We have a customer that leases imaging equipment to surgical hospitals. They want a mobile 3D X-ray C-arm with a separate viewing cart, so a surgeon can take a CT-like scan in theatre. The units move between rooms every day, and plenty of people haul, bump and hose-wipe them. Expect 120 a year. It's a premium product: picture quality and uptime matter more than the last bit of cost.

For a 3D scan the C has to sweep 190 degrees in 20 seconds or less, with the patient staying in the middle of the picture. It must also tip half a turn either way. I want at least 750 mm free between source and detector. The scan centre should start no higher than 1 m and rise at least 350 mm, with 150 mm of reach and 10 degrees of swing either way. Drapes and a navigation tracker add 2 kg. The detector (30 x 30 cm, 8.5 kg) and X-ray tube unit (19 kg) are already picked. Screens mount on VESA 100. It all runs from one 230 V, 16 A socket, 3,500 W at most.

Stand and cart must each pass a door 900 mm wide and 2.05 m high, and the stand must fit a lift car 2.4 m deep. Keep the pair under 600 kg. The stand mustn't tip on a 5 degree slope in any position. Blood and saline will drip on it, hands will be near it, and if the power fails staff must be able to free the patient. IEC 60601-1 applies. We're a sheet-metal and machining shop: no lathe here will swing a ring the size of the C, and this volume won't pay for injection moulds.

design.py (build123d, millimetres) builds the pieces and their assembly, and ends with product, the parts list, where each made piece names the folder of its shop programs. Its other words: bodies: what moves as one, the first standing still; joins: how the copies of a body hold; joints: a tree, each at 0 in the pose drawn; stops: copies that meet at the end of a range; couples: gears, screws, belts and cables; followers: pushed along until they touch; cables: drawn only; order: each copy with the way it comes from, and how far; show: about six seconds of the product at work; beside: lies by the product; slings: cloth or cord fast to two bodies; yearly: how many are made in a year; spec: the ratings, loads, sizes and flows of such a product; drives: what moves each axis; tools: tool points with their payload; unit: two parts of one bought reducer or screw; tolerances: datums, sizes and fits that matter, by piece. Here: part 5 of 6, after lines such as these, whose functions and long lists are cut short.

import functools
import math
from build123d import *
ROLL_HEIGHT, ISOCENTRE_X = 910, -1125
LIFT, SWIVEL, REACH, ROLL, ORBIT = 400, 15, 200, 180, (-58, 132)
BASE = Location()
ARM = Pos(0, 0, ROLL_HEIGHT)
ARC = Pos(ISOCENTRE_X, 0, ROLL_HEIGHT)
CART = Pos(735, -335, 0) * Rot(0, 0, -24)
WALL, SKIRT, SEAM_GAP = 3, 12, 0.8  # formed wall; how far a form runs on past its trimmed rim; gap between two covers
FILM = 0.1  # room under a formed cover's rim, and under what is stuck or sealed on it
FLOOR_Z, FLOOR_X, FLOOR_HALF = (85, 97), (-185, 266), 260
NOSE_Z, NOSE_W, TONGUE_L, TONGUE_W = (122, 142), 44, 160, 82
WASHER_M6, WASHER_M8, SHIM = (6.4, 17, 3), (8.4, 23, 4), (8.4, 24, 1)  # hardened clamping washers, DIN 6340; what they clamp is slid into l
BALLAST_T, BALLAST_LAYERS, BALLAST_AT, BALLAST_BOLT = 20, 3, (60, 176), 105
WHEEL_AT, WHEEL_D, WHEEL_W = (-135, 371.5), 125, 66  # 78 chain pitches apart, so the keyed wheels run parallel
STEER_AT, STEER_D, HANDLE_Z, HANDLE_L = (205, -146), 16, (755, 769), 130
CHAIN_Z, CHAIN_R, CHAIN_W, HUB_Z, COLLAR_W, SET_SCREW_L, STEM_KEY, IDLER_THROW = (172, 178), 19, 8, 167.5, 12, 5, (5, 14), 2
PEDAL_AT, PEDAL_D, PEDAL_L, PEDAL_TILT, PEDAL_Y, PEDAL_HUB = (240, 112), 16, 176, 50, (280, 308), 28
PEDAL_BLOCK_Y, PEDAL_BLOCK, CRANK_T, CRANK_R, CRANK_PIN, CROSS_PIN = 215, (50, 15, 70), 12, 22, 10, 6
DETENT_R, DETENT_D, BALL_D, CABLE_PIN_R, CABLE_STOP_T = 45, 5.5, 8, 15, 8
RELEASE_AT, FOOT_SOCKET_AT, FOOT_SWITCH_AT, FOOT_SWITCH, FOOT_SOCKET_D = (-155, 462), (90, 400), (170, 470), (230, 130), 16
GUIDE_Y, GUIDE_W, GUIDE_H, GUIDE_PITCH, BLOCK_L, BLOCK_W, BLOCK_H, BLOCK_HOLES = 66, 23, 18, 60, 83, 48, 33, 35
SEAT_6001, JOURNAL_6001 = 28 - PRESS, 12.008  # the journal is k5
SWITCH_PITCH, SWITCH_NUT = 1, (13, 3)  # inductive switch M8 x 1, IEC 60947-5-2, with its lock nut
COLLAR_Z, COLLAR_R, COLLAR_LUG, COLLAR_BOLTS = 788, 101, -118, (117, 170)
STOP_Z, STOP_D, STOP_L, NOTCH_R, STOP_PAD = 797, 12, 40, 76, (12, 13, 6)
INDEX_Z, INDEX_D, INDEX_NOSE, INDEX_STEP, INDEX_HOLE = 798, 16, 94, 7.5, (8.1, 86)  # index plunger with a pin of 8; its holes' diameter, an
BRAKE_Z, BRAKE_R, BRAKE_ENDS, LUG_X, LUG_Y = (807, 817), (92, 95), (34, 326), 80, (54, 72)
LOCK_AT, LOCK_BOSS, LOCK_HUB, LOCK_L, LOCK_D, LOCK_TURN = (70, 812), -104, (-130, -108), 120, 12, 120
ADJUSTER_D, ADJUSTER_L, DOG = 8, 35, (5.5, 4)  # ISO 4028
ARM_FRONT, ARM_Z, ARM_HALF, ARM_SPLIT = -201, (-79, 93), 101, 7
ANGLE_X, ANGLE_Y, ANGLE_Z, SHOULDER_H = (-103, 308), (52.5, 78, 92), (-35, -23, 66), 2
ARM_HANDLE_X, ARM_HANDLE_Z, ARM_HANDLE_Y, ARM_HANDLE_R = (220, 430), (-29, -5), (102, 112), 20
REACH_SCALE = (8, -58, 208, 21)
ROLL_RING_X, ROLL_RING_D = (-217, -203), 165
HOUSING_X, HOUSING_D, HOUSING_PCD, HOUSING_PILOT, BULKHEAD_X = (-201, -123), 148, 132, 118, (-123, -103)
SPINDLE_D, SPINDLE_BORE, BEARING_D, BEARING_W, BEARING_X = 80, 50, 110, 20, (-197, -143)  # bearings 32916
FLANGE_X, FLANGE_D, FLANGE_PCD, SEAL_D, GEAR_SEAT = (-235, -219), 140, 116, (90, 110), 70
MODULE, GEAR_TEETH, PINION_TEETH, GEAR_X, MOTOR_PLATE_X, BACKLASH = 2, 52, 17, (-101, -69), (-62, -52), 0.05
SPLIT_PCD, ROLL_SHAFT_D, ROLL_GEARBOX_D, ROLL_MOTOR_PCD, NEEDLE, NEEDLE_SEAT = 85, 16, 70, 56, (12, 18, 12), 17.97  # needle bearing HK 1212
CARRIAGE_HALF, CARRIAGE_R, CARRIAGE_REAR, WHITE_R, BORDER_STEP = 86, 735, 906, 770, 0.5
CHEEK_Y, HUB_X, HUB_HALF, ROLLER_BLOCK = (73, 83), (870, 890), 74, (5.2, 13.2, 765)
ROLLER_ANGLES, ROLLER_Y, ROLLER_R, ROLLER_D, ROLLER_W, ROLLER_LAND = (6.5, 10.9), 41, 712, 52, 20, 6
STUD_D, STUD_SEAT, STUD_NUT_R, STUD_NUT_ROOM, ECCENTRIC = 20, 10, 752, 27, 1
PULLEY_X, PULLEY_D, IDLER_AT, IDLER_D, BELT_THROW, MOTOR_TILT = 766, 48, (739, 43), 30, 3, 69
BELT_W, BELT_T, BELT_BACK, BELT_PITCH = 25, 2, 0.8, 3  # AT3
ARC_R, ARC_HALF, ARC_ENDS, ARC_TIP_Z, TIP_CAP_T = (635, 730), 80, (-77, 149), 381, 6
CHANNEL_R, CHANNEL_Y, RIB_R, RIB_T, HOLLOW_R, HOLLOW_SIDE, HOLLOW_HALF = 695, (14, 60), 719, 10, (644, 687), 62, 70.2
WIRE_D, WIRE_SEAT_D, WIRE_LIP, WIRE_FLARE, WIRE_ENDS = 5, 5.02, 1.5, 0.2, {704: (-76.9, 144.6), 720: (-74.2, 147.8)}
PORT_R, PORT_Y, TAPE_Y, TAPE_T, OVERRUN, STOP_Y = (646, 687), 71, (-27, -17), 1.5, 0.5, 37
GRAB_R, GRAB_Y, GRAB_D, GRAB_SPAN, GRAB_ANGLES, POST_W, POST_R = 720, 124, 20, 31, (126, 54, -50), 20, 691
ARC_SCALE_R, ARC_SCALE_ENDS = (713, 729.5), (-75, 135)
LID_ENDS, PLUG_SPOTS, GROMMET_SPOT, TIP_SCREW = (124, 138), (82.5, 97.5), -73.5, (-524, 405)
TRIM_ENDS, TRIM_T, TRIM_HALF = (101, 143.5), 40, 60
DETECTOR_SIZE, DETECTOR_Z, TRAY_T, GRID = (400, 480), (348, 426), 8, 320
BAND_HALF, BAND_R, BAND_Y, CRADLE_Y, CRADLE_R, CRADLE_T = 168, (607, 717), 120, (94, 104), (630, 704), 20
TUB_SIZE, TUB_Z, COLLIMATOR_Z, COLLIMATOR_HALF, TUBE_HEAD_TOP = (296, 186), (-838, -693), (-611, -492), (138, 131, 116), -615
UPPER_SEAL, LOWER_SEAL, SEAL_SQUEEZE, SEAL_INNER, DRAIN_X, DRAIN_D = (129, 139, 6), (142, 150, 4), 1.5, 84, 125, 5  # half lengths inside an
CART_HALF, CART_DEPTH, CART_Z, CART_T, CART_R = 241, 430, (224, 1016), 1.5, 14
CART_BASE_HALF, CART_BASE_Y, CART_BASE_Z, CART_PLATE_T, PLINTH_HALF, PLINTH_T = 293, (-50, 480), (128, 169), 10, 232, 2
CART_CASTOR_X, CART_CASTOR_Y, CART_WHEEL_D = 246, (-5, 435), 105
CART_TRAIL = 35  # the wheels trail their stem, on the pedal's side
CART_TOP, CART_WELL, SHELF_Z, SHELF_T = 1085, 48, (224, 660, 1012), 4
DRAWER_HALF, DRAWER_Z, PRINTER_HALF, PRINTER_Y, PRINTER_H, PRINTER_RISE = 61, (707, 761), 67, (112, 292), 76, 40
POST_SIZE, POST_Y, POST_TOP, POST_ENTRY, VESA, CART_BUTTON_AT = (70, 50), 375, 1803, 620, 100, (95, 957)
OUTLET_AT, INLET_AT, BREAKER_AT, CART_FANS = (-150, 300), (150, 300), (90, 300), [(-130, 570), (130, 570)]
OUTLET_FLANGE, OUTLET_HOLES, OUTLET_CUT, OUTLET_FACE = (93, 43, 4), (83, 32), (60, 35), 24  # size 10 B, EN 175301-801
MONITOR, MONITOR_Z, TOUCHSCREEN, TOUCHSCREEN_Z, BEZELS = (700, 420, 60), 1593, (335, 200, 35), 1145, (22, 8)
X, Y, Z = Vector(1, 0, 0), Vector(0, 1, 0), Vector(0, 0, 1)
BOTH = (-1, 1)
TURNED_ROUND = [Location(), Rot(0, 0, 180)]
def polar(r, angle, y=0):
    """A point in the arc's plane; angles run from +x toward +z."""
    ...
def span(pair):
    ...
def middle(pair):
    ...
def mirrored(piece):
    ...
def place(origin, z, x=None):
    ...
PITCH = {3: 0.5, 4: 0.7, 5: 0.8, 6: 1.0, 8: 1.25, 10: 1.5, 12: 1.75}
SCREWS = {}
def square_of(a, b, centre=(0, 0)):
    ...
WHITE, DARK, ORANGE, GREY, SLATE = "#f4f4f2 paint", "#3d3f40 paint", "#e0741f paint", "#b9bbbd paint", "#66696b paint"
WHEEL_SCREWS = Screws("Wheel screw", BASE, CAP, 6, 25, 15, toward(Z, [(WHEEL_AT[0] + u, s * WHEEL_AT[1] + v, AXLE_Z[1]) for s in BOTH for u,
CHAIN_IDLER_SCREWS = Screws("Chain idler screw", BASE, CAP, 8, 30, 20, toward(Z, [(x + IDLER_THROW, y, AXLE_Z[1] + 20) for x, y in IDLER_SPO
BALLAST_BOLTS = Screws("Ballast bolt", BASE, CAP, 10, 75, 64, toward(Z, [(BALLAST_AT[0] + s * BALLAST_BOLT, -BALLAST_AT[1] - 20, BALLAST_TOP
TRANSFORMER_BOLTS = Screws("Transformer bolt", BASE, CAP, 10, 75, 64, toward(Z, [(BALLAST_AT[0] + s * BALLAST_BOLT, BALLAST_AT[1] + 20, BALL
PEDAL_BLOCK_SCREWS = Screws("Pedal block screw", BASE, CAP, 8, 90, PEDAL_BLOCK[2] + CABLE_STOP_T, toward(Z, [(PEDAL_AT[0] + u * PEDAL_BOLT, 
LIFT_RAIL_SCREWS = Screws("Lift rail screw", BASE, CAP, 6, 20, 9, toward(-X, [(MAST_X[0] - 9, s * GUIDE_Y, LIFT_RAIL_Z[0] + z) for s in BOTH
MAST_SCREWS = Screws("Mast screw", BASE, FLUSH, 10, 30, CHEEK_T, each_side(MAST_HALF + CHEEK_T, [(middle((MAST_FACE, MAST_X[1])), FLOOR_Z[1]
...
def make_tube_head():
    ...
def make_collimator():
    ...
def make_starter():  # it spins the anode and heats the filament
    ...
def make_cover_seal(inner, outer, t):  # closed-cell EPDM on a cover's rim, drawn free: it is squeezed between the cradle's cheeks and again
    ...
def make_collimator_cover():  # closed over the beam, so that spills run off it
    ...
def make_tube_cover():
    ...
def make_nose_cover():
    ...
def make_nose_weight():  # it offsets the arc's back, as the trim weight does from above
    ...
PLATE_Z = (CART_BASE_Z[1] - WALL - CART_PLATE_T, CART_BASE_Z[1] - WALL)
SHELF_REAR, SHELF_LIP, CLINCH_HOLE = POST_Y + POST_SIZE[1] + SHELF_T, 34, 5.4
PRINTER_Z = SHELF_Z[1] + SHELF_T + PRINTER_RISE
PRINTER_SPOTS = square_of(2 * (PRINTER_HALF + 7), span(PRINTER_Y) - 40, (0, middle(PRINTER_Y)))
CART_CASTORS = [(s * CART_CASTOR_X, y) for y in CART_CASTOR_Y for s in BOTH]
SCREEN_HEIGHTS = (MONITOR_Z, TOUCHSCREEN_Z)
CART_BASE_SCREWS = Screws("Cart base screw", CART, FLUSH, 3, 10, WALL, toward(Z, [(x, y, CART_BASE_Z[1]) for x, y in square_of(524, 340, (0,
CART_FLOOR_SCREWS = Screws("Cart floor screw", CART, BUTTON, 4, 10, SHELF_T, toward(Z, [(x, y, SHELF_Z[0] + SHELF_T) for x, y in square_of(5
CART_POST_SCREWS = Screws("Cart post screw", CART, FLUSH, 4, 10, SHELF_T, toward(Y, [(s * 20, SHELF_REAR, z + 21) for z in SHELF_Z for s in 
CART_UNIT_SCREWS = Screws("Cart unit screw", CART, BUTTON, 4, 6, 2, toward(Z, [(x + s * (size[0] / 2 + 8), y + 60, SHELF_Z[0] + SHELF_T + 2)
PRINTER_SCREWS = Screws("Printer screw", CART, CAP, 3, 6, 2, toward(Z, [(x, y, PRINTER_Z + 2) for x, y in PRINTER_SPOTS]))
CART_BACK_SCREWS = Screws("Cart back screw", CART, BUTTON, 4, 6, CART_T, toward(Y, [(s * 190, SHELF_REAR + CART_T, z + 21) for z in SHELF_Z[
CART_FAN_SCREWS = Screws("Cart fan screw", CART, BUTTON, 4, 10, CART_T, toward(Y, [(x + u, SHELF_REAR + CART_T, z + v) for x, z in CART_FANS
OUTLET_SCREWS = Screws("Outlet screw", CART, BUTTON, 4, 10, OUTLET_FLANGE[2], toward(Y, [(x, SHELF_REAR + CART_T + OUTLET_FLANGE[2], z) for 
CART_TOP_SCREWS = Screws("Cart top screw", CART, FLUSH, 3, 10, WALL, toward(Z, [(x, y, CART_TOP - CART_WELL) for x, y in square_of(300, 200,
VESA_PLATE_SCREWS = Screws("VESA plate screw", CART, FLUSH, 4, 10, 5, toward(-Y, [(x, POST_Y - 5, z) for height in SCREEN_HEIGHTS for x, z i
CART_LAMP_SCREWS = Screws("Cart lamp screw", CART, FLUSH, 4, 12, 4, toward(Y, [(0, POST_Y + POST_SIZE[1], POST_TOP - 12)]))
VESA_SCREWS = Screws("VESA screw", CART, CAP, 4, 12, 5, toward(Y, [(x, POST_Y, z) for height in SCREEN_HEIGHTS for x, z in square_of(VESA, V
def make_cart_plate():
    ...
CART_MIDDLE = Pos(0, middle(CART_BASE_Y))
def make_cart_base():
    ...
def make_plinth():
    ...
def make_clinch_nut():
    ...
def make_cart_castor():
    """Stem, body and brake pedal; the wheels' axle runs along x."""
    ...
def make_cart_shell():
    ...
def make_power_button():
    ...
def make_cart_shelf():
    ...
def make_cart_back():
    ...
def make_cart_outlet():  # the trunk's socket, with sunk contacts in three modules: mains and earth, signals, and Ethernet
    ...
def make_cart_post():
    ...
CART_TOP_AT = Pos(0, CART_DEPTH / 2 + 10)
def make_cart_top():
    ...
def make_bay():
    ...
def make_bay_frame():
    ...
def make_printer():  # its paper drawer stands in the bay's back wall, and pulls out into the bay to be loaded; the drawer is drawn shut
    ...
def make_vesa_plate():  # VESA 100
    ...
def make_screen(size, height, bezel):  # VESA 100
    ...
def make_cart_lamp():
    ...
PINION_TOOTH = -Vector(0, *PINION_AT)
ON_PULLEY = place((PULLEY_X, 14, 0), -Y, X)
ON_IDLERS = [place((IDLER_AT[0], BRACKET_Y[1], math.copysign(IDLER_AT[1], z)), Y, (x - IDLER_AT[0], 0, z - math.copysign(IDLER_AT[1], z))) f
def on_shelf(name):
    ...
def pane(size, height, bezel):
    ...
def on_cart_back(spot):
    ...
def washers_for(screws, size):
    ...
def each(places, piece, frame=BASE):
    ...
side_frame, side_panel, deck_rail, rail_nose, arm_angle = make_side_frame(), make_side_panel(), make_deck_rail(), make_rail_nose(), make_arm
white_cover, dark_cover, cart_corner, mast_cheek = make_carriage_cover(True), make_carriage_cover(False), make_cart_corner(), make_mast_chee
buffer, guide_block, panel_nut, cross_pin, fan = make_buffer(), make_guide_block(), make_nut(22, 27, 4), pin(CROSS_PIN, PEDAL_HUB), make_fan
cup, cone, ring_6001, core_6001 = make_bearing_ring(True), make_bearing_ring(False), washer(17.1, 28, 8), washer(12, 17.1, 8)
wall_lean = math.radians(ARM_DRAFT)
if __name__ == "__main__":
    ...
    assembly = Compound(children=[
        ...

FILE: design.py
        ARM * place((ROLL_RING_X[1], 0, 0), -X) * washer(SEAL_D[0], SEAL_D[1] + 0.1, 12),  # Roll seal-1
        ARM * make_roll_spindle(),  # Roll spindle-1
        ARM * make_slip_ring(),  # Slip ring-1
        ARM * make_slip_ring_shaft(),  # Slip ring shaft-1
        ARM * place((NUT_X[0], 0, 0), X) * make_lock_nut(),  # Spindle nut-1
        ARM * Pos(middle(GEAR_X), 0, GEAR_SEAT / 2 - 5) * make_key(*KEY),  # Gear key-1
        ARM * ON_GEAR * make_roll_gear(),  # Roll gear-1
        ARM * ON_GEAR_HALF * make_gear_half(),  # Gear half-1
        ARM * make_gear_retainer(),  # Gear retainer-1
        ARM * place((GEAR_X[0], *PINION_AT), X, PINION_TOOTH) * make_gear(*ROLL_PINION),  # Roll pinion-1
        ARM * make_motor_plate(),  # Motor plate-1
        ARM * make_roll_motor(),  # Roll motor-1
        ARM * place((GEAR_X[1], *PINION_AT), -X, PINION_TOOTH) * make_output_shaft(ROLL_SHAFT_D, 43.9, span(GEAR_X), (2, 30), (NEEDLE[0], 14)),  # Roll motor shaft-1
        ARM * place((BULKHEAD_X[1], *PINION_AT), -X) * washer(NEEDLE[0] + 0.03, *NEEDLE[1:]),  # Pinion bearing-1
        ARM * make_arm_top(),  # Arm top-1
        ARM * make_arm_bottom(),  # Arm bottom-1
        ARM * make_arm_handle(),  # Arm handle-1
        *each([place((x, s * ANGLE_Y[2], z), Y * s) for s in BOTH for x, z in HANDLE_SPOTS], washer(5.3, 10, ARM_HANDLE_Y[0] - ANGLE_Y[2]), ARM),  # Handle spacer
        *each([place((REACH_SCALE[0], s * arm_half_width(ARM_SPLIT - REACH_SCALE[1]), REACH_SCALE[1]), (0, s * math.cos(wall_lean), -math.sin(wall_lean)), (0, s * math.sin(wall_lean), math.cos(wall_lean))) for s in BOTH], make_strip_scale(*REACH_SCALE[2:], REACH - 20, 10), ARM),  # Reach scale
        ARC * make_hub_plate(),  # Hub plate-1
        ARC * make_carriage_cheek(-1),  # Near cheek-1
        ARC * make_carriage_cheek(1),  # Far cheek-1
        *each([BASE, Rot(180, 0, 0)], make_roller_block(), ARC),  # Roller block
        *each([BASE, Rot(180, 0, 0)], make_track_guard(), ARC),  # Track guard
        *each([place((x, s * CHEEK_Y[1], z), Y * -s) for s in BOTH for x, z in FRAME_PIN_SPOTS], pin(10, 20), ARC),  # Carriage dowel
        *each(ROLLER_PLACES, make_wedge_roller(), ARC),  # Wedge roller
        *each(ROLLER_PLACES, make_roller_stud(), ARC),  # Roller stud
        *each([spot * Pos(ECCENTRIC, 0, STUD_STEPS[2]) for spot in ROLLER_PLACES], make_nut(12, 18, 10.8), ARC),  # Roller nut
        *each([place(polar(ROLLER_R, v * ROLLER_BLOCK[1], STOP_Y) + way * TRACK_GUARD_T, way) for v in (1, -1) for way in [polar(1, v * (ROLLER_BLOCK[1] + 90))]], buffer, ARC),  # Orbit buffer
        ARC * make_orbit_motor(),  # Orbit motor-1
        ARC * ON_PULLEY * make_output_shaft(14, 31.9, 30, (2, 26), (JOURNAL_6001, 8.5)),  # Orbit motor shaft-1
        ARC * ON_PULLEY * Pos(0, 0, 14) * make_orbit_pulley(),  # Orbit pulley-1
        ARC * make_belt_bight(),  # Belt bight-1
        ARC * make_idler_bracket(),  # Idler bracket-1
        ARC * ON_PULLEY * Pos(0, 0, 30) * ring_6001,  # Pulley bearing-1
        ARC * ON_PULLEY * Pos(0, 0, 30) * core_6001,  # Pulley bearing core-1
        ARC * make_read_head(),  # Orbit encoder-1
        *each(ON_IDLERS, make_belt_idler(), ARC),  # Belt idler
        ARC * make_cable_reel(),  # Cable reel-1
        ARC * white_cover,  # Near carriage top-1
        ARC * mirrored(white_cover),  # Far carriage top-1
        ARC * dark_cover,  # Near carriage cover-1
        ARC * mirrored(dark_cover),  # Far carriage cover-1
        *each([place((POINTER_AT[0], s * (CARRIAGE_HALF - BORDER_STEP), POINTER_AT[1]), Y * s, X) for s in BOTH], make_pointer(), ARC),  # Pointer
        ARC * make_arc(),  # Arc-1

        *each([Pos(0, s * WIRE_Y) for s in BOTH], make_race_wire(min(WIRE_ENDS)), ARC),  # Inner race wire
        *each([Pos(0, s * WIRE_Y) for s in BOTH], make_race_wire(max(WIRE_ENDS)), ARC),  # Outer race wire
        *each([place(polar(r, a, s * (WIRE_Y + 12)), Y * s) for s in BOTH for r, a in WIRE_LOCKS], make_set_screw(5, 12), ARC),  # Wire lock
        ARC * make_belt(),  # Orbit belt-1
        *each(ON_ANCHORS, make_belt_anchor(), ARC),  # Belt anchor
        *each(ON_ANCHORS, make_belt_clamp(), ARC),  # Belt clamp
        ARC * make_orbit_cable(),  # Orbit cable-1
        ARC * make_encoder_tape(),  # Encoder tape-1
        ARC * make_tip_cap(),  # Tip cap-1
        ARC * make_tip_stop(),  # Tip stop-1
        ARC * make_orbit_stop(),  # Orbit stop-1
        ARC * make_trim_weight(),  # Trim weight-1
        *each([place((TIP_SCREW[0], s * ARC_HALF, TIP_SCREW[1]), Y * s) for s in BOTH], make_set_screw(8, ARC_HALF - TRIM_HALF), ARC),  # Trim set screw
        ARC * make_lid(),  # Lid-1
        *each([place(polar(middle(HOLLOW_R) + 1, a, s * ARC_HALF), Y * s) for s in BOTH for a in PLUG_SPOTS], make_plug(16), ARC),  # Arc plug
        *each([place(polar(middle(HOLLOW_R) + 1, GROMMET_SPOT, s * ARC_HALF), Y * s) for s in BOTH], make_plug(20), ARC),  # Service plug
        *each([place((0, s * ARC_HALF, 0), Y * s, polar(1, ARC_SCALE_ENDS[s > 0])) for s in BOTH], make_arc_scale(), ARC),  # Orbit scale
        *each([Rot(0, -a, 0) * Rot(90 - 90 * s, 0, 0) for a, s in GRAB_POSTS], make_grab_post(), ARC),  # Grab post
        *each([Pos(0, s * GRAB_Y) * Rot(0, -a, 0) for s in BOTH for a in GRAB_ANGLES], make_grab_rail(), ARC),  # Grab rail
        *each(TURNED_ROUND, make_pedestal_wall(), ARC),  # Pedestal wall
        ARC * make_pedestal_saddle(),  # Pedestal saddle-1
        ARC * make_detector_tray(),  # Detector tray-1
        ARC * make_detector(),  # Detector-1
        ARC * make_grid(),  # Grid-1
        *each([*(Pos(x, y, DETECTOR_Z[1] - TRAY_T) for x, y in LASER_SPOTS), *(place((x, y, TUBE_LASER_Z), -Z) for x, y in TUBE_LASER_SPOTS)], make_laser(), ARC),  # Laser
        *each([*(place((x, y, DETECTOR_Z[0] - FILM), -Z) for x, y in LASER_SPOTS), *(Pos(x, y, COLLIMATOR_Z[1] + FILM) for x, y in TUBE_LASER_SPOTS)], make_plug(WINDOW_D, grip=-0.03), ARC),  # Laser window
        *each([*(Pos(0, s * SENSOR_Y, DETECTOR_Z[0] + WALL) for s in BOTH), place((SENSOR_X, 0, COLLIMATOR_Z[1] - WALL), -Z, Y)], make_slab(*GUARD_SENSOR), ARC),  # Proximity sensor
        *washers_for(DETECTOR_SCREWS, WASHER_M6),  # Detector washer
        *washers_for(TUBE_SCREWS, WASHER_M8),  # Tube head washer
        ARC * make_detector_cover(),  # Detector cover-1
        *each(TURNED_ROUND, make_cradle_end(), ARC),  # Cradle end
        *each(TURNED_ROUND, make_cradle_cheek(), ARC),  # Cradle cheek
        *each([place((x, s * CRADLE_Y[1], z), Y * s) for s in BOTH for x, z in BAND_SPOTS], make_spacer(BAND_Y - WALL - CRADLE_Y[1]), ARC),  # Band spacer
        *each(TURNED_ROUND, make_band(), ARC),  # Band
        ARC * make_tube_head(),  # Tube head-1
        ARC * make_collimator(),  # Collimator-1
        ARC * make_collimator_cover(),  # Collimator cover-1
        ARC * make_starter(),  # Starter-1
        ARC * Pos(0, 0, COLLIMATOR_Z[0] + FILM - UPPER_SEAL[2]) * make_cover_seal(*UPPER_SEAL),  # Collimator seal-1
        ARC * make_tube_cover(),  # Tube cover-1
        ARC * Pos(0, 0, TUB_Z[1] - FILM) * make_cover_seal(*LOWER_SEAL),  # Tube cover seal-1
        ARC * make_nose_weight(),  # Nose weight-1
        ARC * make_nose_cover(),  # Nose cover-1
        CART * make_cart_plate(),  # Cart plate-1
        *each([Pos(x, y) for x, y in CART_CASTORS], make_cart_castor(), CART),  # Cart castor
        *each([Pos(x, y - CART_TRAIL, CART_WHEEL_D / 2) * Rot(0, 0, 90) for x, y in CART_CASTORS], twin_wheel(CART_WHEEL_D, 76, 34.4), CART),  # Cart wheel
        CART * CART_MIDDLE * make_cart_base(),  # Cart base-1
        CART * make_plinth(),  # Plinth-1
        *each([place((seat.position.X, seat.position.Y, CART_Z[0] - PLINTH_T), -Z) for seat in CART_FLOOR_SCREWS.seats], make_clinch_nut(), CART),  # Plinth nut
        *each([Pos(0, 0, z) for z in SHELF_Z], make_cart_shelf(), CART),  # Cart shelf
        CART * make_cart_shell(),  # Cart shell-1
        CART * make_cart_back(),  # Cart back-1
        on_cart_back(OUTLET_AT) * make_cart_outlet(),  # Cart outlet-1
        *each([place((x, SHELF_REAR, z), -Y) for x, z in square_of(*OUTLET_HOLES, OUTLET_AT)], make_clinch_nut(), CART),  # Outlet nut
        on_cart_back(INLET_AT) * make_mains_inlet(),  # Cart inlet-1
        on_cart_back(BREAKER_AT) * make_button([(8, 6), (8, 12, 2), (0, 12)]),  # Cart breaker-1
        CART * place((CART_BUTTON_AT[0], 0, CART_BUTTON_AT[1]), -Y) * make_power_button(),  # Power button-1
        *each([*(place((x, SHELF_REAR, z), -Y) for x, z in (INLET_AT, BREAKER_AT)), place((CART_BUTTON_AT[0], CART_T, CART_BUTTON_AT[1]), Y)], panel_nut, CART),  # Cart panel nut
        *each([place((x, SHELF_REAR, z), Y, X) for x, z in CART_FANS], fan, CART),  # Cart fan
        CART * make_cart_post(),  # Cart post-1
        *each([Pos(seat.position.X, seat.position.Y, CART_Z[1]) for seat in CART_TOP_SCREWS.seats], make_spacer(CART_TOP - CART_WELL - WALL - CART_Z[1]), CART),  # Top spacer
        CART * CART_TOP_AT * make_cart_top(),  # Cart top-1
        CART * CART_TOP_AT * cart_corner,  # Right cart corner-1
        CART * CART_TOP_AT * Rot(0, 0, 180) * mirrored(cart_corner),  # Left cart corner-1
        CART * make_bay(),  # Bay-1
        CART * make_bay_frame(),  # Bay frame-1
        on_shelf("Computer"),  # Computer-1
        on_shelf("Backup supply"),  # Backup supply-1
        *each([Pos(x, y, PRINTER_Z - PRINTER_RISE) for x, y in PRINTER_SPOTS], make_spacer(PRINTER_RISE), CART),  # Printer spacer
        CART * make_printer(),  # Printer-1
        *each([Pos(0, 0, z) for z in SCREEN_HEIGHTS], make_vesa_plate(), CART),  # VESA plate
        CART * make_screen(MONITOR, MONITOR_Z, BEZELS[0]),  # Monitor-1
        pane(MONITOR, MONITOR_Z, BEZELS[0]),  # Monitor glass-1
        CART * make_screen(TOUCHSCREEN, TOUCHSCREEN_Z, BEZELS[1]),  # Touchscreen-1
        pane(TOUCHSCREEN, TOUCHSCREEN_Z, BEZELS[1]),  # Touchscreen glass-1
        CART * make_cart_lamp(),  # Cart lamp-1
        *WHEEL_SCREWS.copies(),  # Wheel screw
        *CHAIN_IDLER_SCREWS.copies(),  # Chain idler screw
        *BALLAST_BOLTS.copies(),  # Ballast bolt
        *TRANSFORMER_BOLTS.copies(),  # Transformer bolt
        *PEDAL_BLOCK_SCREWS.copies(),  # Pedal block screw
        *MAST_SCREWS.copies(),  # Mast screw
        *LIFT_RAIL_SCREWS.copies(),  # Lift rail screw
        *GEARBOX_SCREWS.copies(),  # Lift gearmotor screw
        *THRUST_SCREWS.copies(),  # Thrust bearing screw
        *MAST_CAP_SCREWS.copies(),  # Mast cap screw
        *RACK_SCREWS.copies(),  # Rack screw
        *FRAME_SCREWS.copies(),  # Side frame screw
        *GUARD_SCREWS.copies(),  # Guard screw
        *LEG_SCREWS.copies(),  # Leg cover screw
        *BACK_SCREWS.copies(),  # Back panel screw
        *TOP_SCREWS.copies(),  # Cabinet top screw
        *RAIL_SCREWS.copies(),  # Deck rail screw
        *FRONT_SCREWS.copies(),  # Front cover screw
        *HOOD_SCREWS.copies(),  # Hood screw
        *PANEL_SCREWS.copies(),  # Side panel screw
        *FITTING_SCREWS.copies(),  # Fitting screw
        *WIPER_SCREWS.copies(),  # Wiper screw
        *DECK_SCREWS.copies(),  # Deck screw
        *LAMP_SCREWS.copies(),  # Lamp screw
        *PLUG_SCREWS.copies(),  # Connector screw
        *FAN_SCREWS.copies(),  # Fan screw
        *UNIT_SCREWS.copies(),  # Unit screw
        *BOARD_SCREWS.copies(),  # Board screw
        *LIFT_BLOCK_SCREWS.copies(),  # Lift block screw
        *NUT_BRACKET_SCREWS.copies(),  # Lift bracket screw
        *YOKE_SCREWS.copies(),  # Yoke screw
        *YOKE_FOOT_SCREWS.copies(),  # Yoke foot screw
        *LIFT_NUT_SCREWS.copies(),  # Lift nut screw
        *CAP_SCREWS.copies(),  # Column cap screw
        *RING_SCREWS.copies(),  # Swivel ring screw
        *SADDLE_SCREWS.copies(),  # Saddle screw
        *COLLAR_SCREWS.copies(),  # Collar screw
        *REACH_BLOCK_SCREWS.copies(),  # Reach block screw
        *REACH_BRACKET_SCREWS.copies(),  # Reach bracket screw
        *REACH_RAIL_SCREWS.copies(),  # Reach rail screw
        *BULKHEAD_SCREWS.copies(),  # Bulkhead screw
        *HOUSING_SCREWS.copies(),  # Roll housing screw
        *ROLL_RING_SCREWS.copies(),  # Roll ring screw
        *CROSS_PLATE_SCREWS.copies(),  # Cross plate screw
        *ROLL_MOTOR_SCREWS.copies(),  # Roll motor screw
        *REACH_MOTOR_SCREWS.copies(),  # Reach motor screw
        *REACH_NUT_SCREWS.copies(),  # Reach nut screw
        *ARM_TOP_SCREWS.copies(),  # Arm top screw
        *ARM_BOTTOM_SCREWS.copies(),  # Arm bottom screw
        *ARM_HANDLE_SCREWS.copies(),  # Arm handle screw
        *RETAINER_SCREWS.copies(),  # Gear retainer screw
        *SPLIT_SCREWS.copies(),  # Gear clamp screw
        *HUB_SCREWS.copies(),  # Hub screw
        *SLIP_RING_SCREWS.copies(),  # Slip ring screw
        *CHEEK_SCREWS.copies(),  # Carriage screw
        *TRACK_GUARD_SCREWS.copies(),  # Track guard screw
        *ORBIT_MOTOR_SCREWS.copies(),  # Orbit motor screw
        *IDLER_BRACKET_SCREWS.copies(),  # Idler bracket screw
        *BELT_IDLER_SCREWS.copies(),  # Belt idler screw
        *HEAD_SCREWS.copies(),  # Orbit encoder screw
        *REEL_SCREWS.copies(),  # Cable reel screw
        *BORDER_SCREWS.copies(),  # Carriage border screw
        *DARK_SCREWS.copies(),  # Carriage dark screw
        *WHITE_SCREWS.copies(),  # Carriage white screw
        *POST_SCREWS.copies(),  # Grab post screw
        *CLAMP_SCREWS.copies(),  # Belt clamp screw
        *ORBIT_STOP_SCREWS.copies(),  # Orbit stop screw
        *CABLE_ANCHOR_SCREWS.copies(),  # Cable anchor screw
        *TIP_SCREWS.copies(),  # Tip cap screw
        *TRIM_SCREWS.copies(),  # Trim weight screw
        *LID_SCREWS.copies(),  # Lid screw
        *PEDESTAL_SCREWS.copies(),  # Pedestal screw
        *DETECTOR_SCREWS.copies(),  # Detector screw
        *DETECTOR_COVER_SCREWS.copies(),  # Detector cover screw
        *GRID_SCREWS.copies(),  # Grid screw
        *END_SCREWS.copies(),  # Cradle end screw
        *NOSE_SCREWS.copies(),  # Nose weight screw
        *CRADLE_SCREWS.copies(),  # Cradle screw
        *TUBE_SCREWS.copies(),  # Tube head screw
        *COLLIMATOR_SCREWS.copies(),  # Collimator screw
        *COLLIMATOR_COVER_SCREWS.copies(),  # Collimator cover screw
        *STARTER_SCREWS.copies(),  # Starter screw
        *TUB_SCREWS.copies(),  # Tube cover screw
        *BAND_SCREWS.copies(),  # Band screw
        *STUB_SCREWS.copies(),  # Nose cover screw
        *CART_BASE_SCREWS.copies(),  # Cart base screw
        *CART_FLOOR_SCREWS.copies(),  # Cart floor screw
        *CART_POST_SCREWS.copies(),  # Cart post screw
        *CART_UNIT_SCREWS.copies(),  # Cart unit screw
        *PRINTER_SCREWS.copies(),  # Printer screw
        *CART_BACK_SCREWS.copies(),  # Cart back screw
        *CART_FAN_SCREWS.copies(),  # Cart fan screw
        *OUTLET_SCREWS.copies(),  # Outlet screw
        *CART_TOP_SCREWS.copies(),  # Cart top screw
        *VESA_PLATE_SCREWS.copies(),  # VESA plate screw
        *CART_LAMP_SCREWS.copies(),  # Cart lamp screw
        *VESA_SCREWS.copies(),  # VESA screw
    ])

# ---------------------------------------------------------------- pieces, body by body
STEEL, ALLOY_STEEL, STAINLESS, SHEET_STEEL = "mild steel S235", "alloy steel 42CrMo4", "stainless steel 304", "steel DC01"
ALUMINIUM, SHEET_ALUMINIUM, COVER, PRINTED = "aluminium 6061-T6", "aluminium 5052-H32", "ABS V0", "PA12"
BLACK, ZINC, BRIGHT, ANODISED = "#1c1d1e plastic", "zinc steel", "stainless steel", "aluminium"


def made(material, finish, count=1, **more):
    return count, {"material": material, "finish": finish, **more}


def bought(what, grams, finish, count=1, material="steel", threads=None, **more):
    return count, {"bought": what, "grams": grams, "finish": finish, "material": material, **({"threads": threads} if threads else {}), **more}


def standard(what, count=1):
    return count, {"bought": what}


def thread(male, d, start, end, pitch=None):
    return {"male": male, "d": d, "pitch": pitch or PITCH[d], "from": list(Vector(start)), "to": list(Vector(end))}


def threads_for(screws, into=Location(), which=slice(None)):
    return [thread(False, screws.d, *((into.inverse() * seat * Pos(0, 0, -screws.grip - depth)).position for depth in (0, screws.tapped))) for seat in screws.seats[which]]


STEERED, CASTOR, CART_CASTOR = "steered twin-wheel castor 125, 250 kg, with cable brake and soft cable pushers", "twin-wheel castor 90, 200 kg, M12 stem, with soft cable pushers", "twin-wheel castor 105 with brake, M12 stem"
LIFT_MOTOR, LIFT_SCREW, THRUST = "servo worm gearmotor 48 V 400 W, 15:1, with brake and absolute encoder, and at its rear a sealed hexagon socket 6 with ejector spring for a hand crank", "lead screw Tr30 x 6 with bronze flange nut and safety nut", "flanged thrust bearing unit 24, 20 kN"
SWIVEL_RING, ROLL_BEARING, PLUNGER = "crossed-roller ring 100 x 180 x 22, sealed, static load 80 kN", "tapered roller bearing 32916", "ball spring plunger M12 x 22, heavy spring 49 to 88 N, with locking patch"
REACH_DRIVE, ROLL_MOTOR = "ball screw 12 x 4 on a servo motor 48 V 100 W with brake, absolute encoder and thrust head (angular-contact pair 7000, 2.7 kN axial)", "servo motor 48 V 400 W with planetary gearbox 70, 40:1, 60 N m, brake and absolute encoder, its shaft stepped, hardened and ground to order"
ORBIT_MOTOR = "servo motor 48 V 400 W with right-angle gearbox 10:1, brake and encoder, its shaft stepped to order"
SLIP_RING = "capsule slip ring 48 with flying leads: 6 x 20 A 600 V with earth, 18 x 5 A 250 V, and gigabit Ethernet"
ORBIT_BELT = "toothed belt rack set AT3 x 25, steel cord, with its 50-tooth pulley"
GUIDE, MAIN_SCREEN, TOUCH_PANEL = "profile rail guide, size 25", "medical monitor 30 inch 230 V 90 W, VESA 100", "touchscreen 15 inch, USB-C 5 V 15 W, VESA 100"
FOOT, ROLLER = "sprung twin-roller castor 32, 25 mm travel, M12 stem", "track roller 52 x 20 on an eccentric stud M12, wedge rim hollow-ground for 5 mm wire, two rows of balls, 4.5 kN axial"
STUD = [thread(True, 6, (0, 0, 0), (0, 0, -6))]
BUTTON_THREAD = [thread(True, 22, (0, 0, 0), (0, 0, -14), 1)]
BLOCK_THREADS = [thread(False, 6, (x, y, BLOCK_H), (x, y, BLOCK_H - 9)) for x, y in BLOCK_SQUARE]


def hub_thread(d, z):
    return [thread(False, d, (STEER_D / 2 + d, 0, z), (STEER_D / 2, 0, z))]


def buffers(count):
    return bought("rubber buffer 20 x 10, M6 stud", 8, "black rubber", count, "rubber", STUD)


def spacers(length, count, d=3):
    flats, stud, depth = SPACERS[d]
    return bought(f"hexagon spacer M{d} x {length:g}", round(0.0066 * flats ** 2 * length), ZINC, count, threads=[thread(True, d, (0, 0, 0), (0, 0, -stud)), thread(False, d, (0, 0, length), (0, 0, length - depth))])


def panel_nuts(count):
    return bought("panel nut M22 x 1", 4, BLACK, count, "PA6", [thread(False, 22, (0, 0, 0), (0, 0, 4), 1)])


def fans(volts, count):
    return bought(f"fan 120, {volts} V 4 W, 140 m3/h", 160, BLACK, count, "PBT-GF30", [thread(False, 4, (x, y, 0), (x, y, -10.5)) for x, y in FAN_HOLES])


def bellows():
    return bought("pleated way cover 170 x 10, coated fabric, 200 mm travel", 45, DARK.replace("paint", "fabric"), material="fabric")


def sensors(length, count):
    return bought("inductive switch M8 x 1, 24 V", 20, BRIGHT, count, threads=[thread(True, 8, (0, 0, 0), (0, 0, length), SWITCH_PITCH)])


PIECES = {
    "frame": {
        "Floor plate": made(STEEL, DARK), "Cross beam": made(STEEL, DARK), "Leg": made(STEEL, DARK), "Nose plate": made(STEEL, DARK), "Axle plate": made(STEEL, DARK),
        "Near mast cheek": made(STEEL, DARK), "Far mast cheek": made(STEEL, DARK), "Mast plate": made(STEEL, ZINC), "Mast cap": made(STEEL, ZINC), "Ballast": made(STEEL, DARK, 2 * BALLAST_LAYERS),
        "Mast cap washer": bought("hardened clamping washer DIN 6340 M6", 4.6, ZINC, len(MAST_CAP_SCREWS.seats)), "Lift gearmotor washer": bought("hardened clamping washer DIN 6340 M8", 11, ZINC, len(GEARBOX_SCREWS.seats)),
        "Lift shim": bought("laminated shim washer 8.4 x 24 x 1, peeled in steps of 0.05", 3, BRIGHT, len(GEARBOX_SCREWS.seats)),
        "Wheel head": bought(STEERED, 300, BRIGHT, 2, threads=threads_for(WHEEL_SCREWS, Pos(*WHEEL_AT), slice(4, 8))),
        "Castor head": bought(CASTOR, 180, BRIGHT, 2, threads=[thread(True, 12, (0, 0, NOSE_Z[0]), (0, 0, NOSE_Z[0] + 17))]),
        "Anti-tip foot": bought(FOOT, 90, BRIGHT, 2, threads=[thread(True, 12, (0, 0, FLOOR_Z[0]), (0, 0, FLOOR_Z[1] - 1))]),
        "Chain": bought("roller chain 06B", 950, "blackened steel"), "Chain idler": bought("chain idler 06B with ball bearing on an eccentric bush", 60, BLACK, 2),
        "Steering bush": bought("flanged plain bush 16 x 18 x 12", 3, BLACK, 2, "acetal (POM)"),
        "Pedal block": made(STEEL, ZINC, 2), "Cable stop": made(STEEL, ZINC, 2), "Plunger body": bought(PLUNGER, 12, "blackened steel", 2, threads=[thread(True, 12, (0, 0, -22), (0, 0, 0))]),
        "Cable adjuster": bought("Bowden cable adjuster M6 with lock nut", 7, ZINC, 2, threads=[thread(True, 6, (0, 0, 0), (0, 0, -CABLE_STOP_T))]),
        "Wheel guard": made(SHEET_STEEL, DARK), "Guard end": made(STEEL, DARK, 2), "Leg cover": made(COVER, DARK), "Leg spacer": spacers(40, 1),
        "Far side frame": made(STEEL, DARK), "Near side frame": made(STEEL, DARK), "Panel standoff": standard(f"STANDOFF M3x{STANDOFF_L}", 2 * len(STANDOFF_SPOTS)),
        "Cable bush": bought(f"cable bush {BUSH_D}", 1, BLACK, 2, "PA6"), "Near side panel": made(COVER, WHITE), "Far side panel": made(COVER, WHITE), "Back panel": made(STEEL, DARK), "Cabinet top": made(ALUMINIUM, WHITE),
        "Front cover": made(SHEET_ALUMINIUM, WHITE), "Hood": made(COVER, WHITE), "Deck": made(COVER, WHITE), "Wiper": made("acetal (POM)", "#d9dadb plastic"),
        "Wiper lip": made("rubber NBR", "light grey rubber"), "Deck seal": bought("silicone sealant, medical grade", 35, "white rubber", material="silicone"),
        "Far deck rail": made(SHEET_ALUMINIUM, ANODISED), "Near deck rail": made(SHEET_ALUMINIUM, ANODISED), "Far rail nose": made(PRINTED, GREY), "Near rail nose": made(PRINTED, GREY),
        "Lamp housing": made(PRINTED, WHITE), "Lamp insert": standard("INSERT M4x6", 2), "Lamp lens": made("acrylic", "#e0741f plastic"),
        "Lamp module": bought("LED module 24 V 2 W, amber", 12, "white plastic", material="FR4"),
        "Switch holder": made(PRINTED, GREY, 2), "Cable hook": made(PRINTED, GREY, 2), "Hand switch": bought("two-step exposure hand switch 24 V", 130, "#e8e8e6 plastic", material="ABS"),
        "Lift crank": bought("folding hand crank, 80 mm arm, hexagon 6", 330, ORANGE),
        "Trunk connector": bought("hybrid connector 230 V 16 A with data inserts, in its hood", 650, GREY, material="aluminium"),
        "Keypad": bought("membrane keypad 24 V", 15, "#c9cbcd plastic", 2, "PET"),
        "Stop button": bought("emergency stop button 22, two contacts, 24 V 3 A", 60, "#c0281e plastic", material="PA6", threads=BUTTON_THREAD),
        "Key switch": bought("key switch 22, 24 V 3 A", 70, BRIGHT, threads=BUTTON_THREAD),
        "Release switch": bought("guarded hold-to-run button 22, 24 V 3 A", 55, BLACK, material="PA6", threads=BUTTON_THREAD), "Panel nut": panel_nuts(3),
        "Foot socket": bought("panel socket M12, A-coded, 4 poles 24 V 4 A, IP67, for a 16 mm hole", 22, BRIGHT, material="brass", threads=[thread(True, FOOT_SOCKET_D, (0, 0, 0), (0, 0, -12), 1.5)]),
        "Foot socket nut": bought("lock nut M16 x 1.5", 4, BRIGHT, material="brass", threads=[thread(False, FOOT_SOCKET_D, (0, 0, 0), (0, 0, 4), 1.5)]),
        "Foot switch": bought("twin-pedal exposure foot switch 24 V, IPX8", 1400, "#4a4c4e plastic", material="PA6"),
        "Earth stud": bought("equipotential stud DIN 42801, M6", 14, "brass", material="brass", threads=[thread(True, 6, (0, 0, 0), (0, 0, -12))]), "Earth nut": standard("ISO4032 M6"),
        "Fan": fans(24, 1), "Rack lacing bar": spacers(RACK_BAR_L, 1, 5),
        "Near rack": made("galvanised steel DX51D", ZINC), "Far rack": made("galvanised steel DX51D", ZINC),
        "Servo drive": bought("servo drive 48 V 15 A, 30 A peak, CAN, with safe torque off", 550, BLACK, 4, "aluminium"), "Controller": bought("system controller 24 V 15 W, CAN and Ethernet", 600, GREY, material="aluminium"),
        "Contactor": bought("safety contactor 48 V 40 A with mirror contact, coil 24 V", 450, GREY, material="PA6"), "Supply 24 V": bought("medical power supply 230 V to 24 V 15 A", 1300, ANODISED, material="aluminium"),
        "Supply 48 V": bought("medical power supply 230 V to 48 V 25 A", 2400, ANODISED, material="aluminium"), "Inverter": bought("X-ray generator inverter 230 V, 5 kW pulsed, 1.5 kW mean, with hard-wired enable and X-ray contact", 9000, ANODISED, material="aluminium"),
        "Mains filter": bought("mains filter with two-pole breaker 230 V 16 A", 600, ZINC), "Transformer": bought("isolating transformer 230 V 3 kVA with inrush limiter, thermal cut-out and secondary fuses", 25000, "blackened steel"),
        "Generator contactor": bought("safety contactor 230 V 25 A, two poles, coil 24 V", 450, GREY, material="PA6"),
        "Capacitor store": bought("capacitor store 400 V 10 mF with its charger 230 V 1.8 kW and bleeder", 2600, ANODISED, material="aluminium"),
        "Battery": bought("battery pack 24 V 4 Ah, LiFePO4, with charger, protection and thermistor", 1100, BLACK, material="ABS"),
        "Board standoff": standard(f"STANDOFF M3x{BOARD_RISE}", len(BOARD_SPOTS)), "Stop and brake board": made("FR4", "green plastic"),
        "Lift rail": bought(GUIDE, 1750, "steel", 2), "Lift buffer": buffers(2), "Lift switch": sensors(50, 2),
        "Lift switch nut": bought("lock nut M8 x 1", 2.5, BRIGHT, 2, "brass", [thread(False, 8, (0, 0, 0), (0, 0, SWITCH_NUT[1]), SWITCH_PITCH)]),
        "Lift gearmotor": bought(LIFT_MOTOR, 4600, GREY, material="aluminium", threads=threads_for(THRUST_SCREWS)), "Thrust housing": bought(THRUST, 650, "blackened steel"), "Top bearing": standard("BEARING 6001")},
    "cart": {
        "Cart plate": made(STEEL, SLATE), "Cart base": made(COVER, SLATE), "Plinth": made(SHEET_STEEL, DARK),
        "Cart castor": bought(CART_CASTOR, 450, "#d9dadb plastic", 4, "PA6", [thread(True, 12, (0, 0, PLATE_Z[0]), (0, 0, PLATE_Z[1] - 0.5))]), "Cart wheel": bought(CART_CASTOR, 350, "#4a4c4e plastic", 4, "PA6"),
        "Cart shelf": made(STEEL, WHITE, 3), "Cart shell": made(SHEET_STEEL, WHITE), "Cart back": made(SHEET_STEEL, WHITE), "Cart post": made(ALUMINIUM, GREY),
        "Top spacer": spacers(CART_TOP - CART_WELL - WALL - CART_Z[1], 4), "Cart top": made(COVER, WHITE), "Right cart corner": made(PRINTED, GREY), "Left cart corner": made(PRINTED, GREY),
        "Cart inlet": bought("mains inlet 22 with shrouded pins, 230 V 16 A", 50, BRIGHT, threads=BUTTON_THREAD),
        "Cart outlet": bought("hybrid panel socket, size 10 B, sunk contacts: 3 for 230 V 16 A, 8 for 24 V, and RJ45", 210, GREY, material="aluminium"), "Outlet nut": standard("CLINCH M4", len(OUTLET_SCREWS.seats)),
        "Cart breaker": bought("two-pole panel circuit breaker 22, 230 V 16 A", 60, BLACK, material="PA6", threads=BUTTON_THREAD),
        "Power button": bought("flat push button 22 with bezel 36, 24 V 1 A", 45, "#ececea plastic", material="PA6", threads=BUTTON_THREAD), "Cart panel nut": panel_nuts(3), "Cart fan": fans(12, len(CART_FANS)),
        "Plinth nut": standard("CLINCH M4", len(CART_FLOOR_SCREWS.seats)), "Bay": made(COVER, DARK), "Bay frame": made(SHEET_ALUMINIUM, ORANGE), "VESA plate": made(STEEL, DARK, 2),
        "Computer": bought("imaging workstation 230 V 600 W", 13000, BLACK), "Backup supply": bought("uninterruptible supply 230 V 1500 VA", 16000, BLACK),
        "Printer": bought("video printer 230 V 80 W, with a front drawer for 110 mm paper rolls", 1800, BLACK, material="ABS"), "Printer spacer": spacers(PRINTER_RISE, len(PRINTER_SPOTS)),
        "Monitor": bought(MAIN_SCREEN, 8500, BLACK, material="ABS", threads=threads_for(VESA_SCREWS, which=slice(4))),
        "Monitor glass": bought(MAIN_SCREEN, 1200, "#55585b plastic", material="glass"),
        "Touchscreen": bought(TOUCH_PANEL, 1900, BLACK, material="ABS", threads=threads_for(VESA_SCREWS, which=slice(4, 8))),
        "Touchscreen glass": bought(TOUCH_PANEL, 290, "#3a3d40 plastic", material="glass"), "Cart lamp": bought("X-ray warning lamp 24 V 3 W", 220, "#f3d9cc plastic", material="PC", threads=threads_for(CART_LAMP_SCREWS))},
    "forks": {"Wheel fork": bought(STEERED, 900, GREY, 2, "aluminium"), "Castor fork": bought(CASTOR, 450, "#4a4c4e plastic", 2, "aluminium"), "Sprocket": bought("sprocket 06B, 12 teeth, bore 16 with keyway", 40, "blackened steel", 2, threads=hub_thread(5, HUB_Z)),
              "Hub set screw": standard(f"ISO4026 M5x{SET_SCREW_L}", 2), "Wheel pusher": bought(STEERED, 3, "light grey rubber", 4, "rubber EPDM"), "Castor pusher": bought(CASTOR, 2, "black rubber", 4, "rubber EPDM")},
    "wheels": {"Main wheel": bought(STEERED, 900, "#a9abad plastic", 2, "PA6"), "Castor wheel": bought(CASTOR, 400, "#a9abad plastic", 2, "PA6"), "Foot roller": bought(FOOT, 130, "#a9abad plastic", 2)},
    "steering": {"Steering shaft": made(STAINLESS, BRIGHT), "Steering handle": made(ALUMINIUM, ANODISED), "Handle pin": standard("ISO2338 5x28"),
                 "Handle sprocket": bought("sprocket 06B, 12 teeth, bore 16 with pin hole 5", 40, "blackened steel"), "Sprocket pin": standard("ISO2338 5x26"),
                 "Steering collar": bought("shaft collar DIN 705 A 16", 38, "blackened steel", threads=hub_thread(6, COLLAR_W / 2)), "Collar set screw": standard("ISO4026 M6x6"),
                 "Steering seal": bought("V-ring seal 30", 3, "light grey rubber", material="rubber NBR")},
    "pedal": {"Pedal shaft": made(ALLOY_STEEL, "blackened steel"), "Pedal": made(ALUMINIUM, ANODISED, 2), "Brake crank": made(STEEL, ZINC, 2),
              **{name: standard(f"ISO2338 {CROSS_PIN}x{PEDAL_HUB}", 2) for name in ("Pedal pin", "Crank pin", "Cable pin")}},
    "balls": {"Plunger ball": bought(PLUNGER, 2, "steel", 2)},
    "lift rotor": {"Lift hub": bought(LIFT_MOTOR, 240, "steel"), "Thrust ring": bought(THRUST, 110, "steel"), "Lift screw": bought(LIFT_SCREW, 2500, "steel"), "Top bearing core": standard("BEARING 6001")},
    "column": {
        "Lift block": bought(GUIDE, 530, "steel", 4, threads=BLOCK_THREADS), "Slide plate": made(STEEL, ZINC), "Yoke cap": made(ALUMINIUM, ANODISED, 2), "Yoke": made(ALUMINIUM, ANODISED, 2),
        "Lift bracket": made(ALUMINIUM, ANODISED), "Lift nut": bought(LIFT_SCREW, 620, "bronze", material="phosphor bronze"), "Column": made("steel C45", "chrome"), "Lift scale": made(SHEET_ALUMINIUM, ORANGE),
        "Safety nut": bought(LIFT_SCREW, 115, "bronze", material="phosphor bronze"), "Column cap": made("steel C45", ZINC), "Swivel outer ring": bought(SWIVEL_RING, 1550, "steel"),
        "Swivel pad": bought("polyurethane bumper pad 12 x 13 x 6, 95 Shore A", 1, "black rubber", 2, "TPU")},
    "saddle": {
        "Swivel inner ring": bought(SWIVEL_RING, 1150, "steel", threads=threads_for(SADDLE_SCREWS)), "Saddle": made(STEEL, WHITE),
        "Swivel collar": made(ALUMINIUM, WHITE, threads=[thread(False, LOCK_D, (LOCK_AT[0], LOCK_BOSS, LOCK_AT[1]), (LOCK_AT[0], LOCK_THREAD_END, LOCK_AT[1])),
                                                         thread(False, ADJUSTER_D, (LOCK_AT[0], COLLAR_EAR[1], LOCK_AT[1]), (LOCK_AT[0], -LOCK_THREAD_END, LOCK_AT[1])),
                                                         thread(False, INDEX_D, (0, COLLAR_LUG, INDEX_Z), (0, -BRAKE_R[1] - 1.5, INDEX_Z), 1.5)]),
        "Swivel pin": bought("index plunger M16 x 1.5, hardened pin 8, 8 mm stroke, with rest position", 110, BRIGHT, threads=[thread(True, INDEX_D, (0, 0, 0), (0, 0, COLLAR_LUG + INDEX_NOSE), 1.5)]),
        "Swivel stop": bought(f"hardened dowel pin ISO 8734 {STOP_D} x {STOP_L}", 35, "steel"), "Brake band": made("structural steel S355", ZINC), "Band lug": made("structural steel S355", ZINC, 2),
        "Band adjuster": bought(f"set screw with dog point ISO 4028 M{ADJUSTER_D} x {ADJUSTER_L}", 10, BRIGHT, threads=[thread(True, ADJUSTER_D, (0, 0, 0), (0, 0, ADJUSTER_L - DOG[1]))]),
        "Adjuster nut": standard(f"ISO4035 M{ADJUSTER_D}"), "Lock stop": bought("hardened dowel pin ISO 8734 6 x 20", 4.4, "steel"),
        "Brake lining": bought("moulded friction lining 10 x 2, friction 0.4", 18, "#4b4238 plastic", material="phenolic laminate"), "Saddle lacing bar": spacers(SADDLE_BAR_L, 1, 5),
        "Reach block": bought(GUIDE, 530, "steel", 4, threads=BLOCK_THREADS), "Reach bracket": made(ALUMINIUM, ANODISED), "Reach nut": bought(REACH_DRIVE, 90, "steel")},
    "lock": {"Lock screw": made(ALLOY_STEEL, "blackened steel", threads=[thread(True, LOCK_D, (0, 0, 1.5), (0, 0, LOCK_TIP - LOCK_HUB[1]))]), "Lock lever": made(ALUMINIUM, ANODISED), "Lock pin": standard("ISO2338 4x24"),
             "Lock cap": made(SHEET_ALUMINIUM, ORANGE)},
    "arm": {
        "Far arm angle": made(ALUMINIUM, ANODISED), "Near arm angle": made(ALUMINIUM, ANODISED), "Reach rail": bought(GUIDE, 1130, "steel", 2), "Bulkhead": made(ALUMINIUM, ANODISED), "Bridge": made(ALUMINIUM, ANODISED),
        "Reach buffer": buffers(3), "Reach motor": bought(REACH_DRIVE, 830, BLACK, material="aluminium", threads=threads_for(REACH_MOTOR_SCREWS)),
        "Roll housing": made(ALUMINIUM, ANODISED), "Roll cup": bought(ROLL_BEARING, 200, "steel", 2), "Arm face": made(SHEET_ALUMINIUM, WHITE), "Roll ring": made(ALUMINIUM, ORANGE),
        "Roll seal": bought("shaft seal 90 x 110 x 12", 60, "black rubber", material="rubber NBR"), "Motor plate": made(ALUMINIUM, ANODISED),
        "Roll motor": bought(ROLL_MOTOR, 3700, BLACK, material="aluminium", threads=threads_for(ROLL_MOTOR_SCREWS)),
        "Arm top": made(COVER, WHITE), "Arm bottom": made(COVER, DARK), "Arm handle": made(SHEET_ALUMINIUM, "#dcddde paint"), "Handle spacer": bought("spacer sleeve 5.3 x 10 x 10", 4, BRIGHT, 4),
        "Reach scale": made(SHEET_ALUMINIUM, ORANGE, 2), "Pinion bearing": bought("drawn cup needle bearing HK 1212, 12 x 18 x 12", 9, "steel"), "Arm lacing bar": spacers(ARM_BAR_L, 1, 5),
        "Front bellows": bellows(), "Rear bellows": bellows(), "Slip ring shaft": bought(SLIP_RING, 260, ANODISED, material="aluminium")},
    "reach rotor": {"Reach screw": bought(REACH_DRIVE, 290, "steel")},
    "roll rotor": {"Roll pinion": made(ALLOY_STEEL, "steel"), "Roll motor shaft": bought(ROLL_MOTOR, 160, "steel")},
    "carriage": {
        "Roll spindle": made(ALLOY_STEEL, "steel", threads=[thread(True, SPINDLE_D, (NUT_X[0] - 2, 0, 0), (GEAR_X[0], 0, 0), 2)]), "Roll cone": bought(ROLL_BEARING, 340, "steel", 2),
        "Spindle nut": bought("precision lock nut M80 x 2 with three axial locking screws", 460, "blackened steel", threads=[thread(False, SPINDLE_D, (0, 0, 0), (0, 0, span(NUT_X)), 2)]),
        "Gear key": bought("parallel key DIN 6885 A 10 x 8 x 28", 16, "steel"), "Roll gear": made(ALLOY_STEEL, "steel"), "Gear half": made(ALLOY_STEEL, "steel"), "Gear retainer": made(STEEL, ZINC),
        "Slip ring": bought(SLIP_RING, 380, BLACK, material="aluminium"), "Hub plate": made(ALUMINIUM, ANODISED), "Near cheek": made(ALUMINIUM, ANODISED), "Far cheek": made(ALUMINIUM, ANODISED), "Roller block": made(ALUMINIUM, ANODISED, 2), "Track guard": made(STEEL, ZINC, 2),
        "Carriage dowel": standard("ISO2338 10x20", 2 * len(FRAME_PIN_SPOTS)), "Wedge roller": bought(ROLLER, 200, "steel", len(ALL_ROLLERS)),
        "Roller stud": bought(ROLLER, 150, "blackened steel", len(ALL_ROLLERS), threads=[thread(True, 12, (ECCENTRIC, 0, STUD_STEPS[1] + 2), (ECCENTRIC, 0, STUD_STEPS[3]))]),
        "Roller nut": standard("ISO4032 M12", len(ALL_ROLLERS)), "Orbit buffer": buffers(2), "Orbit motor": bought(ORBIT_MOTOR, 3100, BLACK, material="aluminium", threads=threads_for(ORBIT_MOTOR_SCREWS)),
        "Belt bight": bought(ORBIT_BELT, 25, BLACK, material="TPU"), "Idler bracket": made(ALUMINIUM, ANODISED), "Pulley bearing": standard("BEARING 6001"),
        "Orbit encoder": bought("absolute magnetic read head, 24 V, 0.01 mm", 40, BLACK, material="aluminium"),
        "Belt idler": bought("flanged belt idler 30 x 29 on an eccentric bush M8, sealed ball bearings", 110, "steel", 2, threads=[thread(False, 8, (BELT_THROW, 0, 0), (BELT_THROW, 0, BELT_IDLER_SCREWS.tapped))]),
        "Cable reel": bought("spring cable reel 132 for 2.7 m of flat cable, with slip ring: 3 x 20 A 600 V with earth, 8 x 5 A 250 V, and gigabit Ethernet", 1150, BLACK, material="aluminium", threads=threads_for(REEL_SCREWS)),
        "Near carriage top": made(COVER, WHITE), "Far carriage top": made(COVER, WHITE), "Near carriage cover": made(COVER, DARK), "Far carriage cover": made(COVER, DARK), "Pointer": made(SHEET_ALUMINIUM, ORANGE, 2)},
    "orbit rotor": {"Orbit motor shaft": bought(ORBIT_MOTOR, 110, "steel"), "Orbit pulley": bought(ORBIT_BELT, 125, ANODISED, material="aluminium"), "Pulley bearing core": standard("BEARING 6001")},
    "arc": {
        "Arc": made(ALUMINIUM, WHITE, set=True), "Inner race wire": made("spring steel", "steel", 2), "Outer race wire": made("spring steel", "steel", 2), "Wire lock": standard("ISO4026 M5x12", 4),
        "Orbit belt": bought(ORBIT_BELT, 260, BLACK, material="TPU"), "Belt anchor": made(ALUMINIUM, ANODISED, 2), "Belt clamp": made(STEEL, ZINC, 2),
        "Orbit cable": bought("flat hybrid cable 28 x 3.5 with moulded anchor: 3 x 2.5 mm2 600 V, 2 x 0.75 mm2 230 V, 2 x 0.75 mm2 24 V, CAN, signals and Ethernet", 520, "light grey rubber", material="TPU"),
        "Encoder tape": bought("absolute magnetic scale tape 10 x 1.5", 150, BLACK, material="rubber"),
        "Tip cap": made(STEEL, WHITE), "Tip stop": made(STEEL, WHITE), "Orbit stop": made(ALUMINIUM, ANODISED),
        "Trim weight": made(STEEL, ZINC), "Trim set screw": standard(f"ISO4026 M8x{ARC_HALF - TRIM_HALF}", 2), "Lid": made(SHEET_ALUMINIUM, WHITE),
        "Arc plug": bought("blanking plug 16", 1, "#dcddde plastic", 4, "HDPE"), "Service plug": bought("blanking plug 20", 2, BLACK, 2, "HDPE"),
        "Orbit scale": made(SHEET_ALUMINIUM, ORANGE, 2), "Grab post": made(STAINLESS, BRIGHT, len(GRAB_POSTS)), "Grab rail": made(STAINLESS, BRIGHT, 2 * len(GRAB_ANGLES)),
        "Pedestal wall": made(SHEET_ALUMINIUM, WHITE, 2), "Pedestal saddle": made(SHEET_ALUMINIUM, WHITE), "Detector tray": made(SHEET_ALUMINIUM, WHITE),
        "Detector": bought("flat-panel X-ray detector 30 x 30 cm, 24 V 30 W", 8500, GREY, material="aluminium", threads=sum(map(threads_for, (DETECTOR_SCREWS, DETECTOR_COVER_SCREWS, GRID_SCREWS)), [])),
        "Grid": bought("anti-scatter grid 32 x 32 cm, carbon covers", 700, "#c9cbcd plastic", material="aluminium"),
        "Laser": bought("line laser 5 mW, 24 V, M8 stud", 25, BLACK, 4, "aluminium", [thread(True, 8, (0, 0, 0), (0, 0, 4))]), "Detector cover": made(COVER, WHITE),
        "Laser window": bought(f"clear window plug {WINDOW_D}", 0.6, "clear", 4, "PC"), "Proximity sensor": bought("flat capacitive proximity sensor 24 V", 15, BLACK, 3, "PC"),
        "Detector washer": bought("hardened clamping washer DIN 6340 M6", 4.6, WHITE, len(DETECTOR_SCREWS.seats)), "Tube head washer": bought("hardened clamping washer DIN 6340 M8", 11, ZINC, len(TUBE_SCREWS.seats)),
        "Cradle end": made(ALUMINIUM, WHITE, 2), "Cradle cheek": made(ALUMINIUM, WHITE, 2), "Band spacer": spacers(BAND_Y - WALL - CRADLE_Y[1], 4), "Band": made(COVER, "#d4d5d6 paint", 2),
        "Tube head": bought("X-ray monoblock 120 kV 5 kW, rotating anode, with thermal switch", 19000, GREY, material="aluminium", threads=sum(map(threads_for, (TUBE_SCREWS, COLLIMATOR_SCREWS, TUB_SCREWS)), [])),
        "Collimator": bought("motorised collimator with dose-area meter, 24 V 20 W", 4200, BLACK, material="aluminium", threads=threads_for(COLLIMATOR_COVER_SCREWS) + threads_for(STARTER_SCREWS) + [thread(False, 8, (x, y, TUBE_LASER_Z), (x, y, TUBE_LASER_Z - 8)) for x, y in TUBE_LASER_SPOTS]),
        "Starter": bought("anode starter and filament supply 230 V, 600 W to run up, 200 W running, CAN", 700, ANODISED, material="aluminium"),
        "Collimator seal": made("foam", "light grey rubber"), "Tube cover seal": made("foam", "light grey rubber"),
        "Collimator cover": made(COVER, WHITE), "Tube cover": made(COVER, WHITE), "Nose weight": made(STEEL, ZINC), "Nose cover": made(COVER, WHITE)}}

SCREW_BODIES = {"column": (LIFT_BLOCK_SCREWS, NUT_BRACKET_SCREWS, YOKE_SCREWS, YOKE_FOOT_SCREWS, LIFT_NUT_SCREWS, CAP_SCREWS, RING_SCREWS),
                "saddle": (SADDLE_SCREWS, COLLAR_SCREWS, REACH_BLOCK_SCREWS, REACH_BRACKET_SCREWS, REACH_NUT_SCREWS),
                "carriage": (RETAINER_SCREWS, SPLIT_SCREWS, TRACK_GUARD_SCREWS, HUB_SCREWS, SLIP_RING_SCREWS, CHEEK_SCREWS, ORBIT_MOTOR_SCREWS, IDLER_BRACKET_SCREWS, BELT_IDLER_SCREWS, HEAD_SCREWS, REEL_SCREWS, BORDER_SCREWS, DARK_SCREWS, WHITE_SCREWS)}

for screws in SCREWS.values():  # cap screws are of class 12.9, the others of 10.9; all threads are set with medium thread lock
    body = next((name for name, sets in SCREW_BODIES.items() if screws in sets), None) or next(name for name, frame in (("frame", BASE), ("arm", ARM), ("arc", ARC), ("cart", CART)) if frame is screws.frame)
    PIECES[body][screws.name] = len(screws.seats), {"bought": f"{screws.kind} M{screws.d}x{screws.length}", **({"finish": screws.finish} if screws.finish else {})}
COUNT = {name: count for group in PIECES.values() for name, (count, _) in group.items()}


def copies(*names):
    """All copies of these pieces; a name with its number stands for itself."""
    return [copy for name in names for copy in ([f"{name}-{k + 1}" for k in range(COUNT[name])] if name in COUNT else [name])]


def joined(how, firsts, seconds):
    """Each of the first pieces to one of the second, in even runs."""
    firsts, seconds = copies(*firsts.split(", ")), copies(*seconds.split(", "))
    return [[first, seconds[k * len(seconds) // len(firsts)], how] for k, first in enumerate(firsts)]


def put(way, *names, travel=300, **more):
    return [{"put": copies(*names), **({"from": list(Vector(way)), "travel": travel} if way else {}), **more}]


def on_side(name, k):
    """The first half of a piece's copies lies on the near side (1), the rest on the far side (2)."""
    return copies(name)[(k - 1) * COUNT[name] // 2:k * COUNT[name] // 2]


def both_sides(*names):
    return [step for name in names for step in put(-Y, *on_side(name, 1)) + put(Y, *on_side(name, 2))]


def screwed(*sets, which=slice(None), then=None):
    """Screws go in along their axes; then: the way by which they get to a shut-in place."""
    steps = []
    for screws in sets:
        ways = {}
        for copy, seat in list(zip(copies(screws.name), screws.seats))[which]:
            ways.setdefault(tuple(round(v, 6) for v in Plane(screws.frame * seat).z_dir), []).append(copy)
        for way, run in ways.items():
            steps += put(None, *run, path=[list(Vector(way) * (screws.length + 12)), list(then)]) if then else put(way, *run, travel=screws.length + 2)
    return steps


def group(name, way, *steps, **more):
    return [{"group": name, "steps": sum(steps, [])}, *put(way, f"@{name}", **more)]


def roller_unit(k, rollers, screws):
    """A roller block is fitted out on the bench."""
    end = Plane(TRACK_GUARD_SCREWS.seats[screws][0]).z_dir
    studs = [put(polar(-1, a), f"Wedge roller-{n}", f"Roller stud-{n}") + put(polar(1, a), f"Roller nut-{n}") for n, (a, _) in list(enumerate(ALL_ROLLERS, 1))[rollers]]
    return group(f"rollers {k}", -Y, put(None, f"Roller block-{k}"), *studs, put(end, f"Track guard-{k}"), screwed(TRACK_GUARD_SCREWS, which=screws), put(end, f"Orbit buffer-{k}"))


def hinge(name, on, moves, at, axis, **more):
    return {"name": name, "type": "hinge", "on": on, "moves": moves, "at": list(Vector(at)), "axis": list(axis), **more}


def slide(name, on, moves, at, axis, **more):
    return {**hinge(name, on, moves, at, axis, **more), "type": "slide"}


SIDES = {"near": 1, "far": 2}
ISOCENTRE = Vector(ISOCENTRE_X, 0, ROLL_HEIGHT)
ORBIT_RATIO = 2 * (RIB_R + BELT_T / 2) / PULLEY_D
CART_FRONT = -Plane(CART).y_dir
ARC_END_WAY, NOSE_WAY = polar(1, ARC_ENDS[0] - 90), STUB_RIM.z_dir

JOINS = [
    *joined("weld", "Cross beam, Near mast cheek, Far mast cheek", "Floor plate"), *joined("weld", "Leg, Axle plate, Near mast cheek, Far mast cheek", "Cross beam"), *joined("weld", "Nose plate", "Leg"),
    *joined("weld", "Guard end", "Wheel guard"), *joined("weld", "Band lug", "Brake band"), *joined("weld", "Tip stop", "Tip cap"),
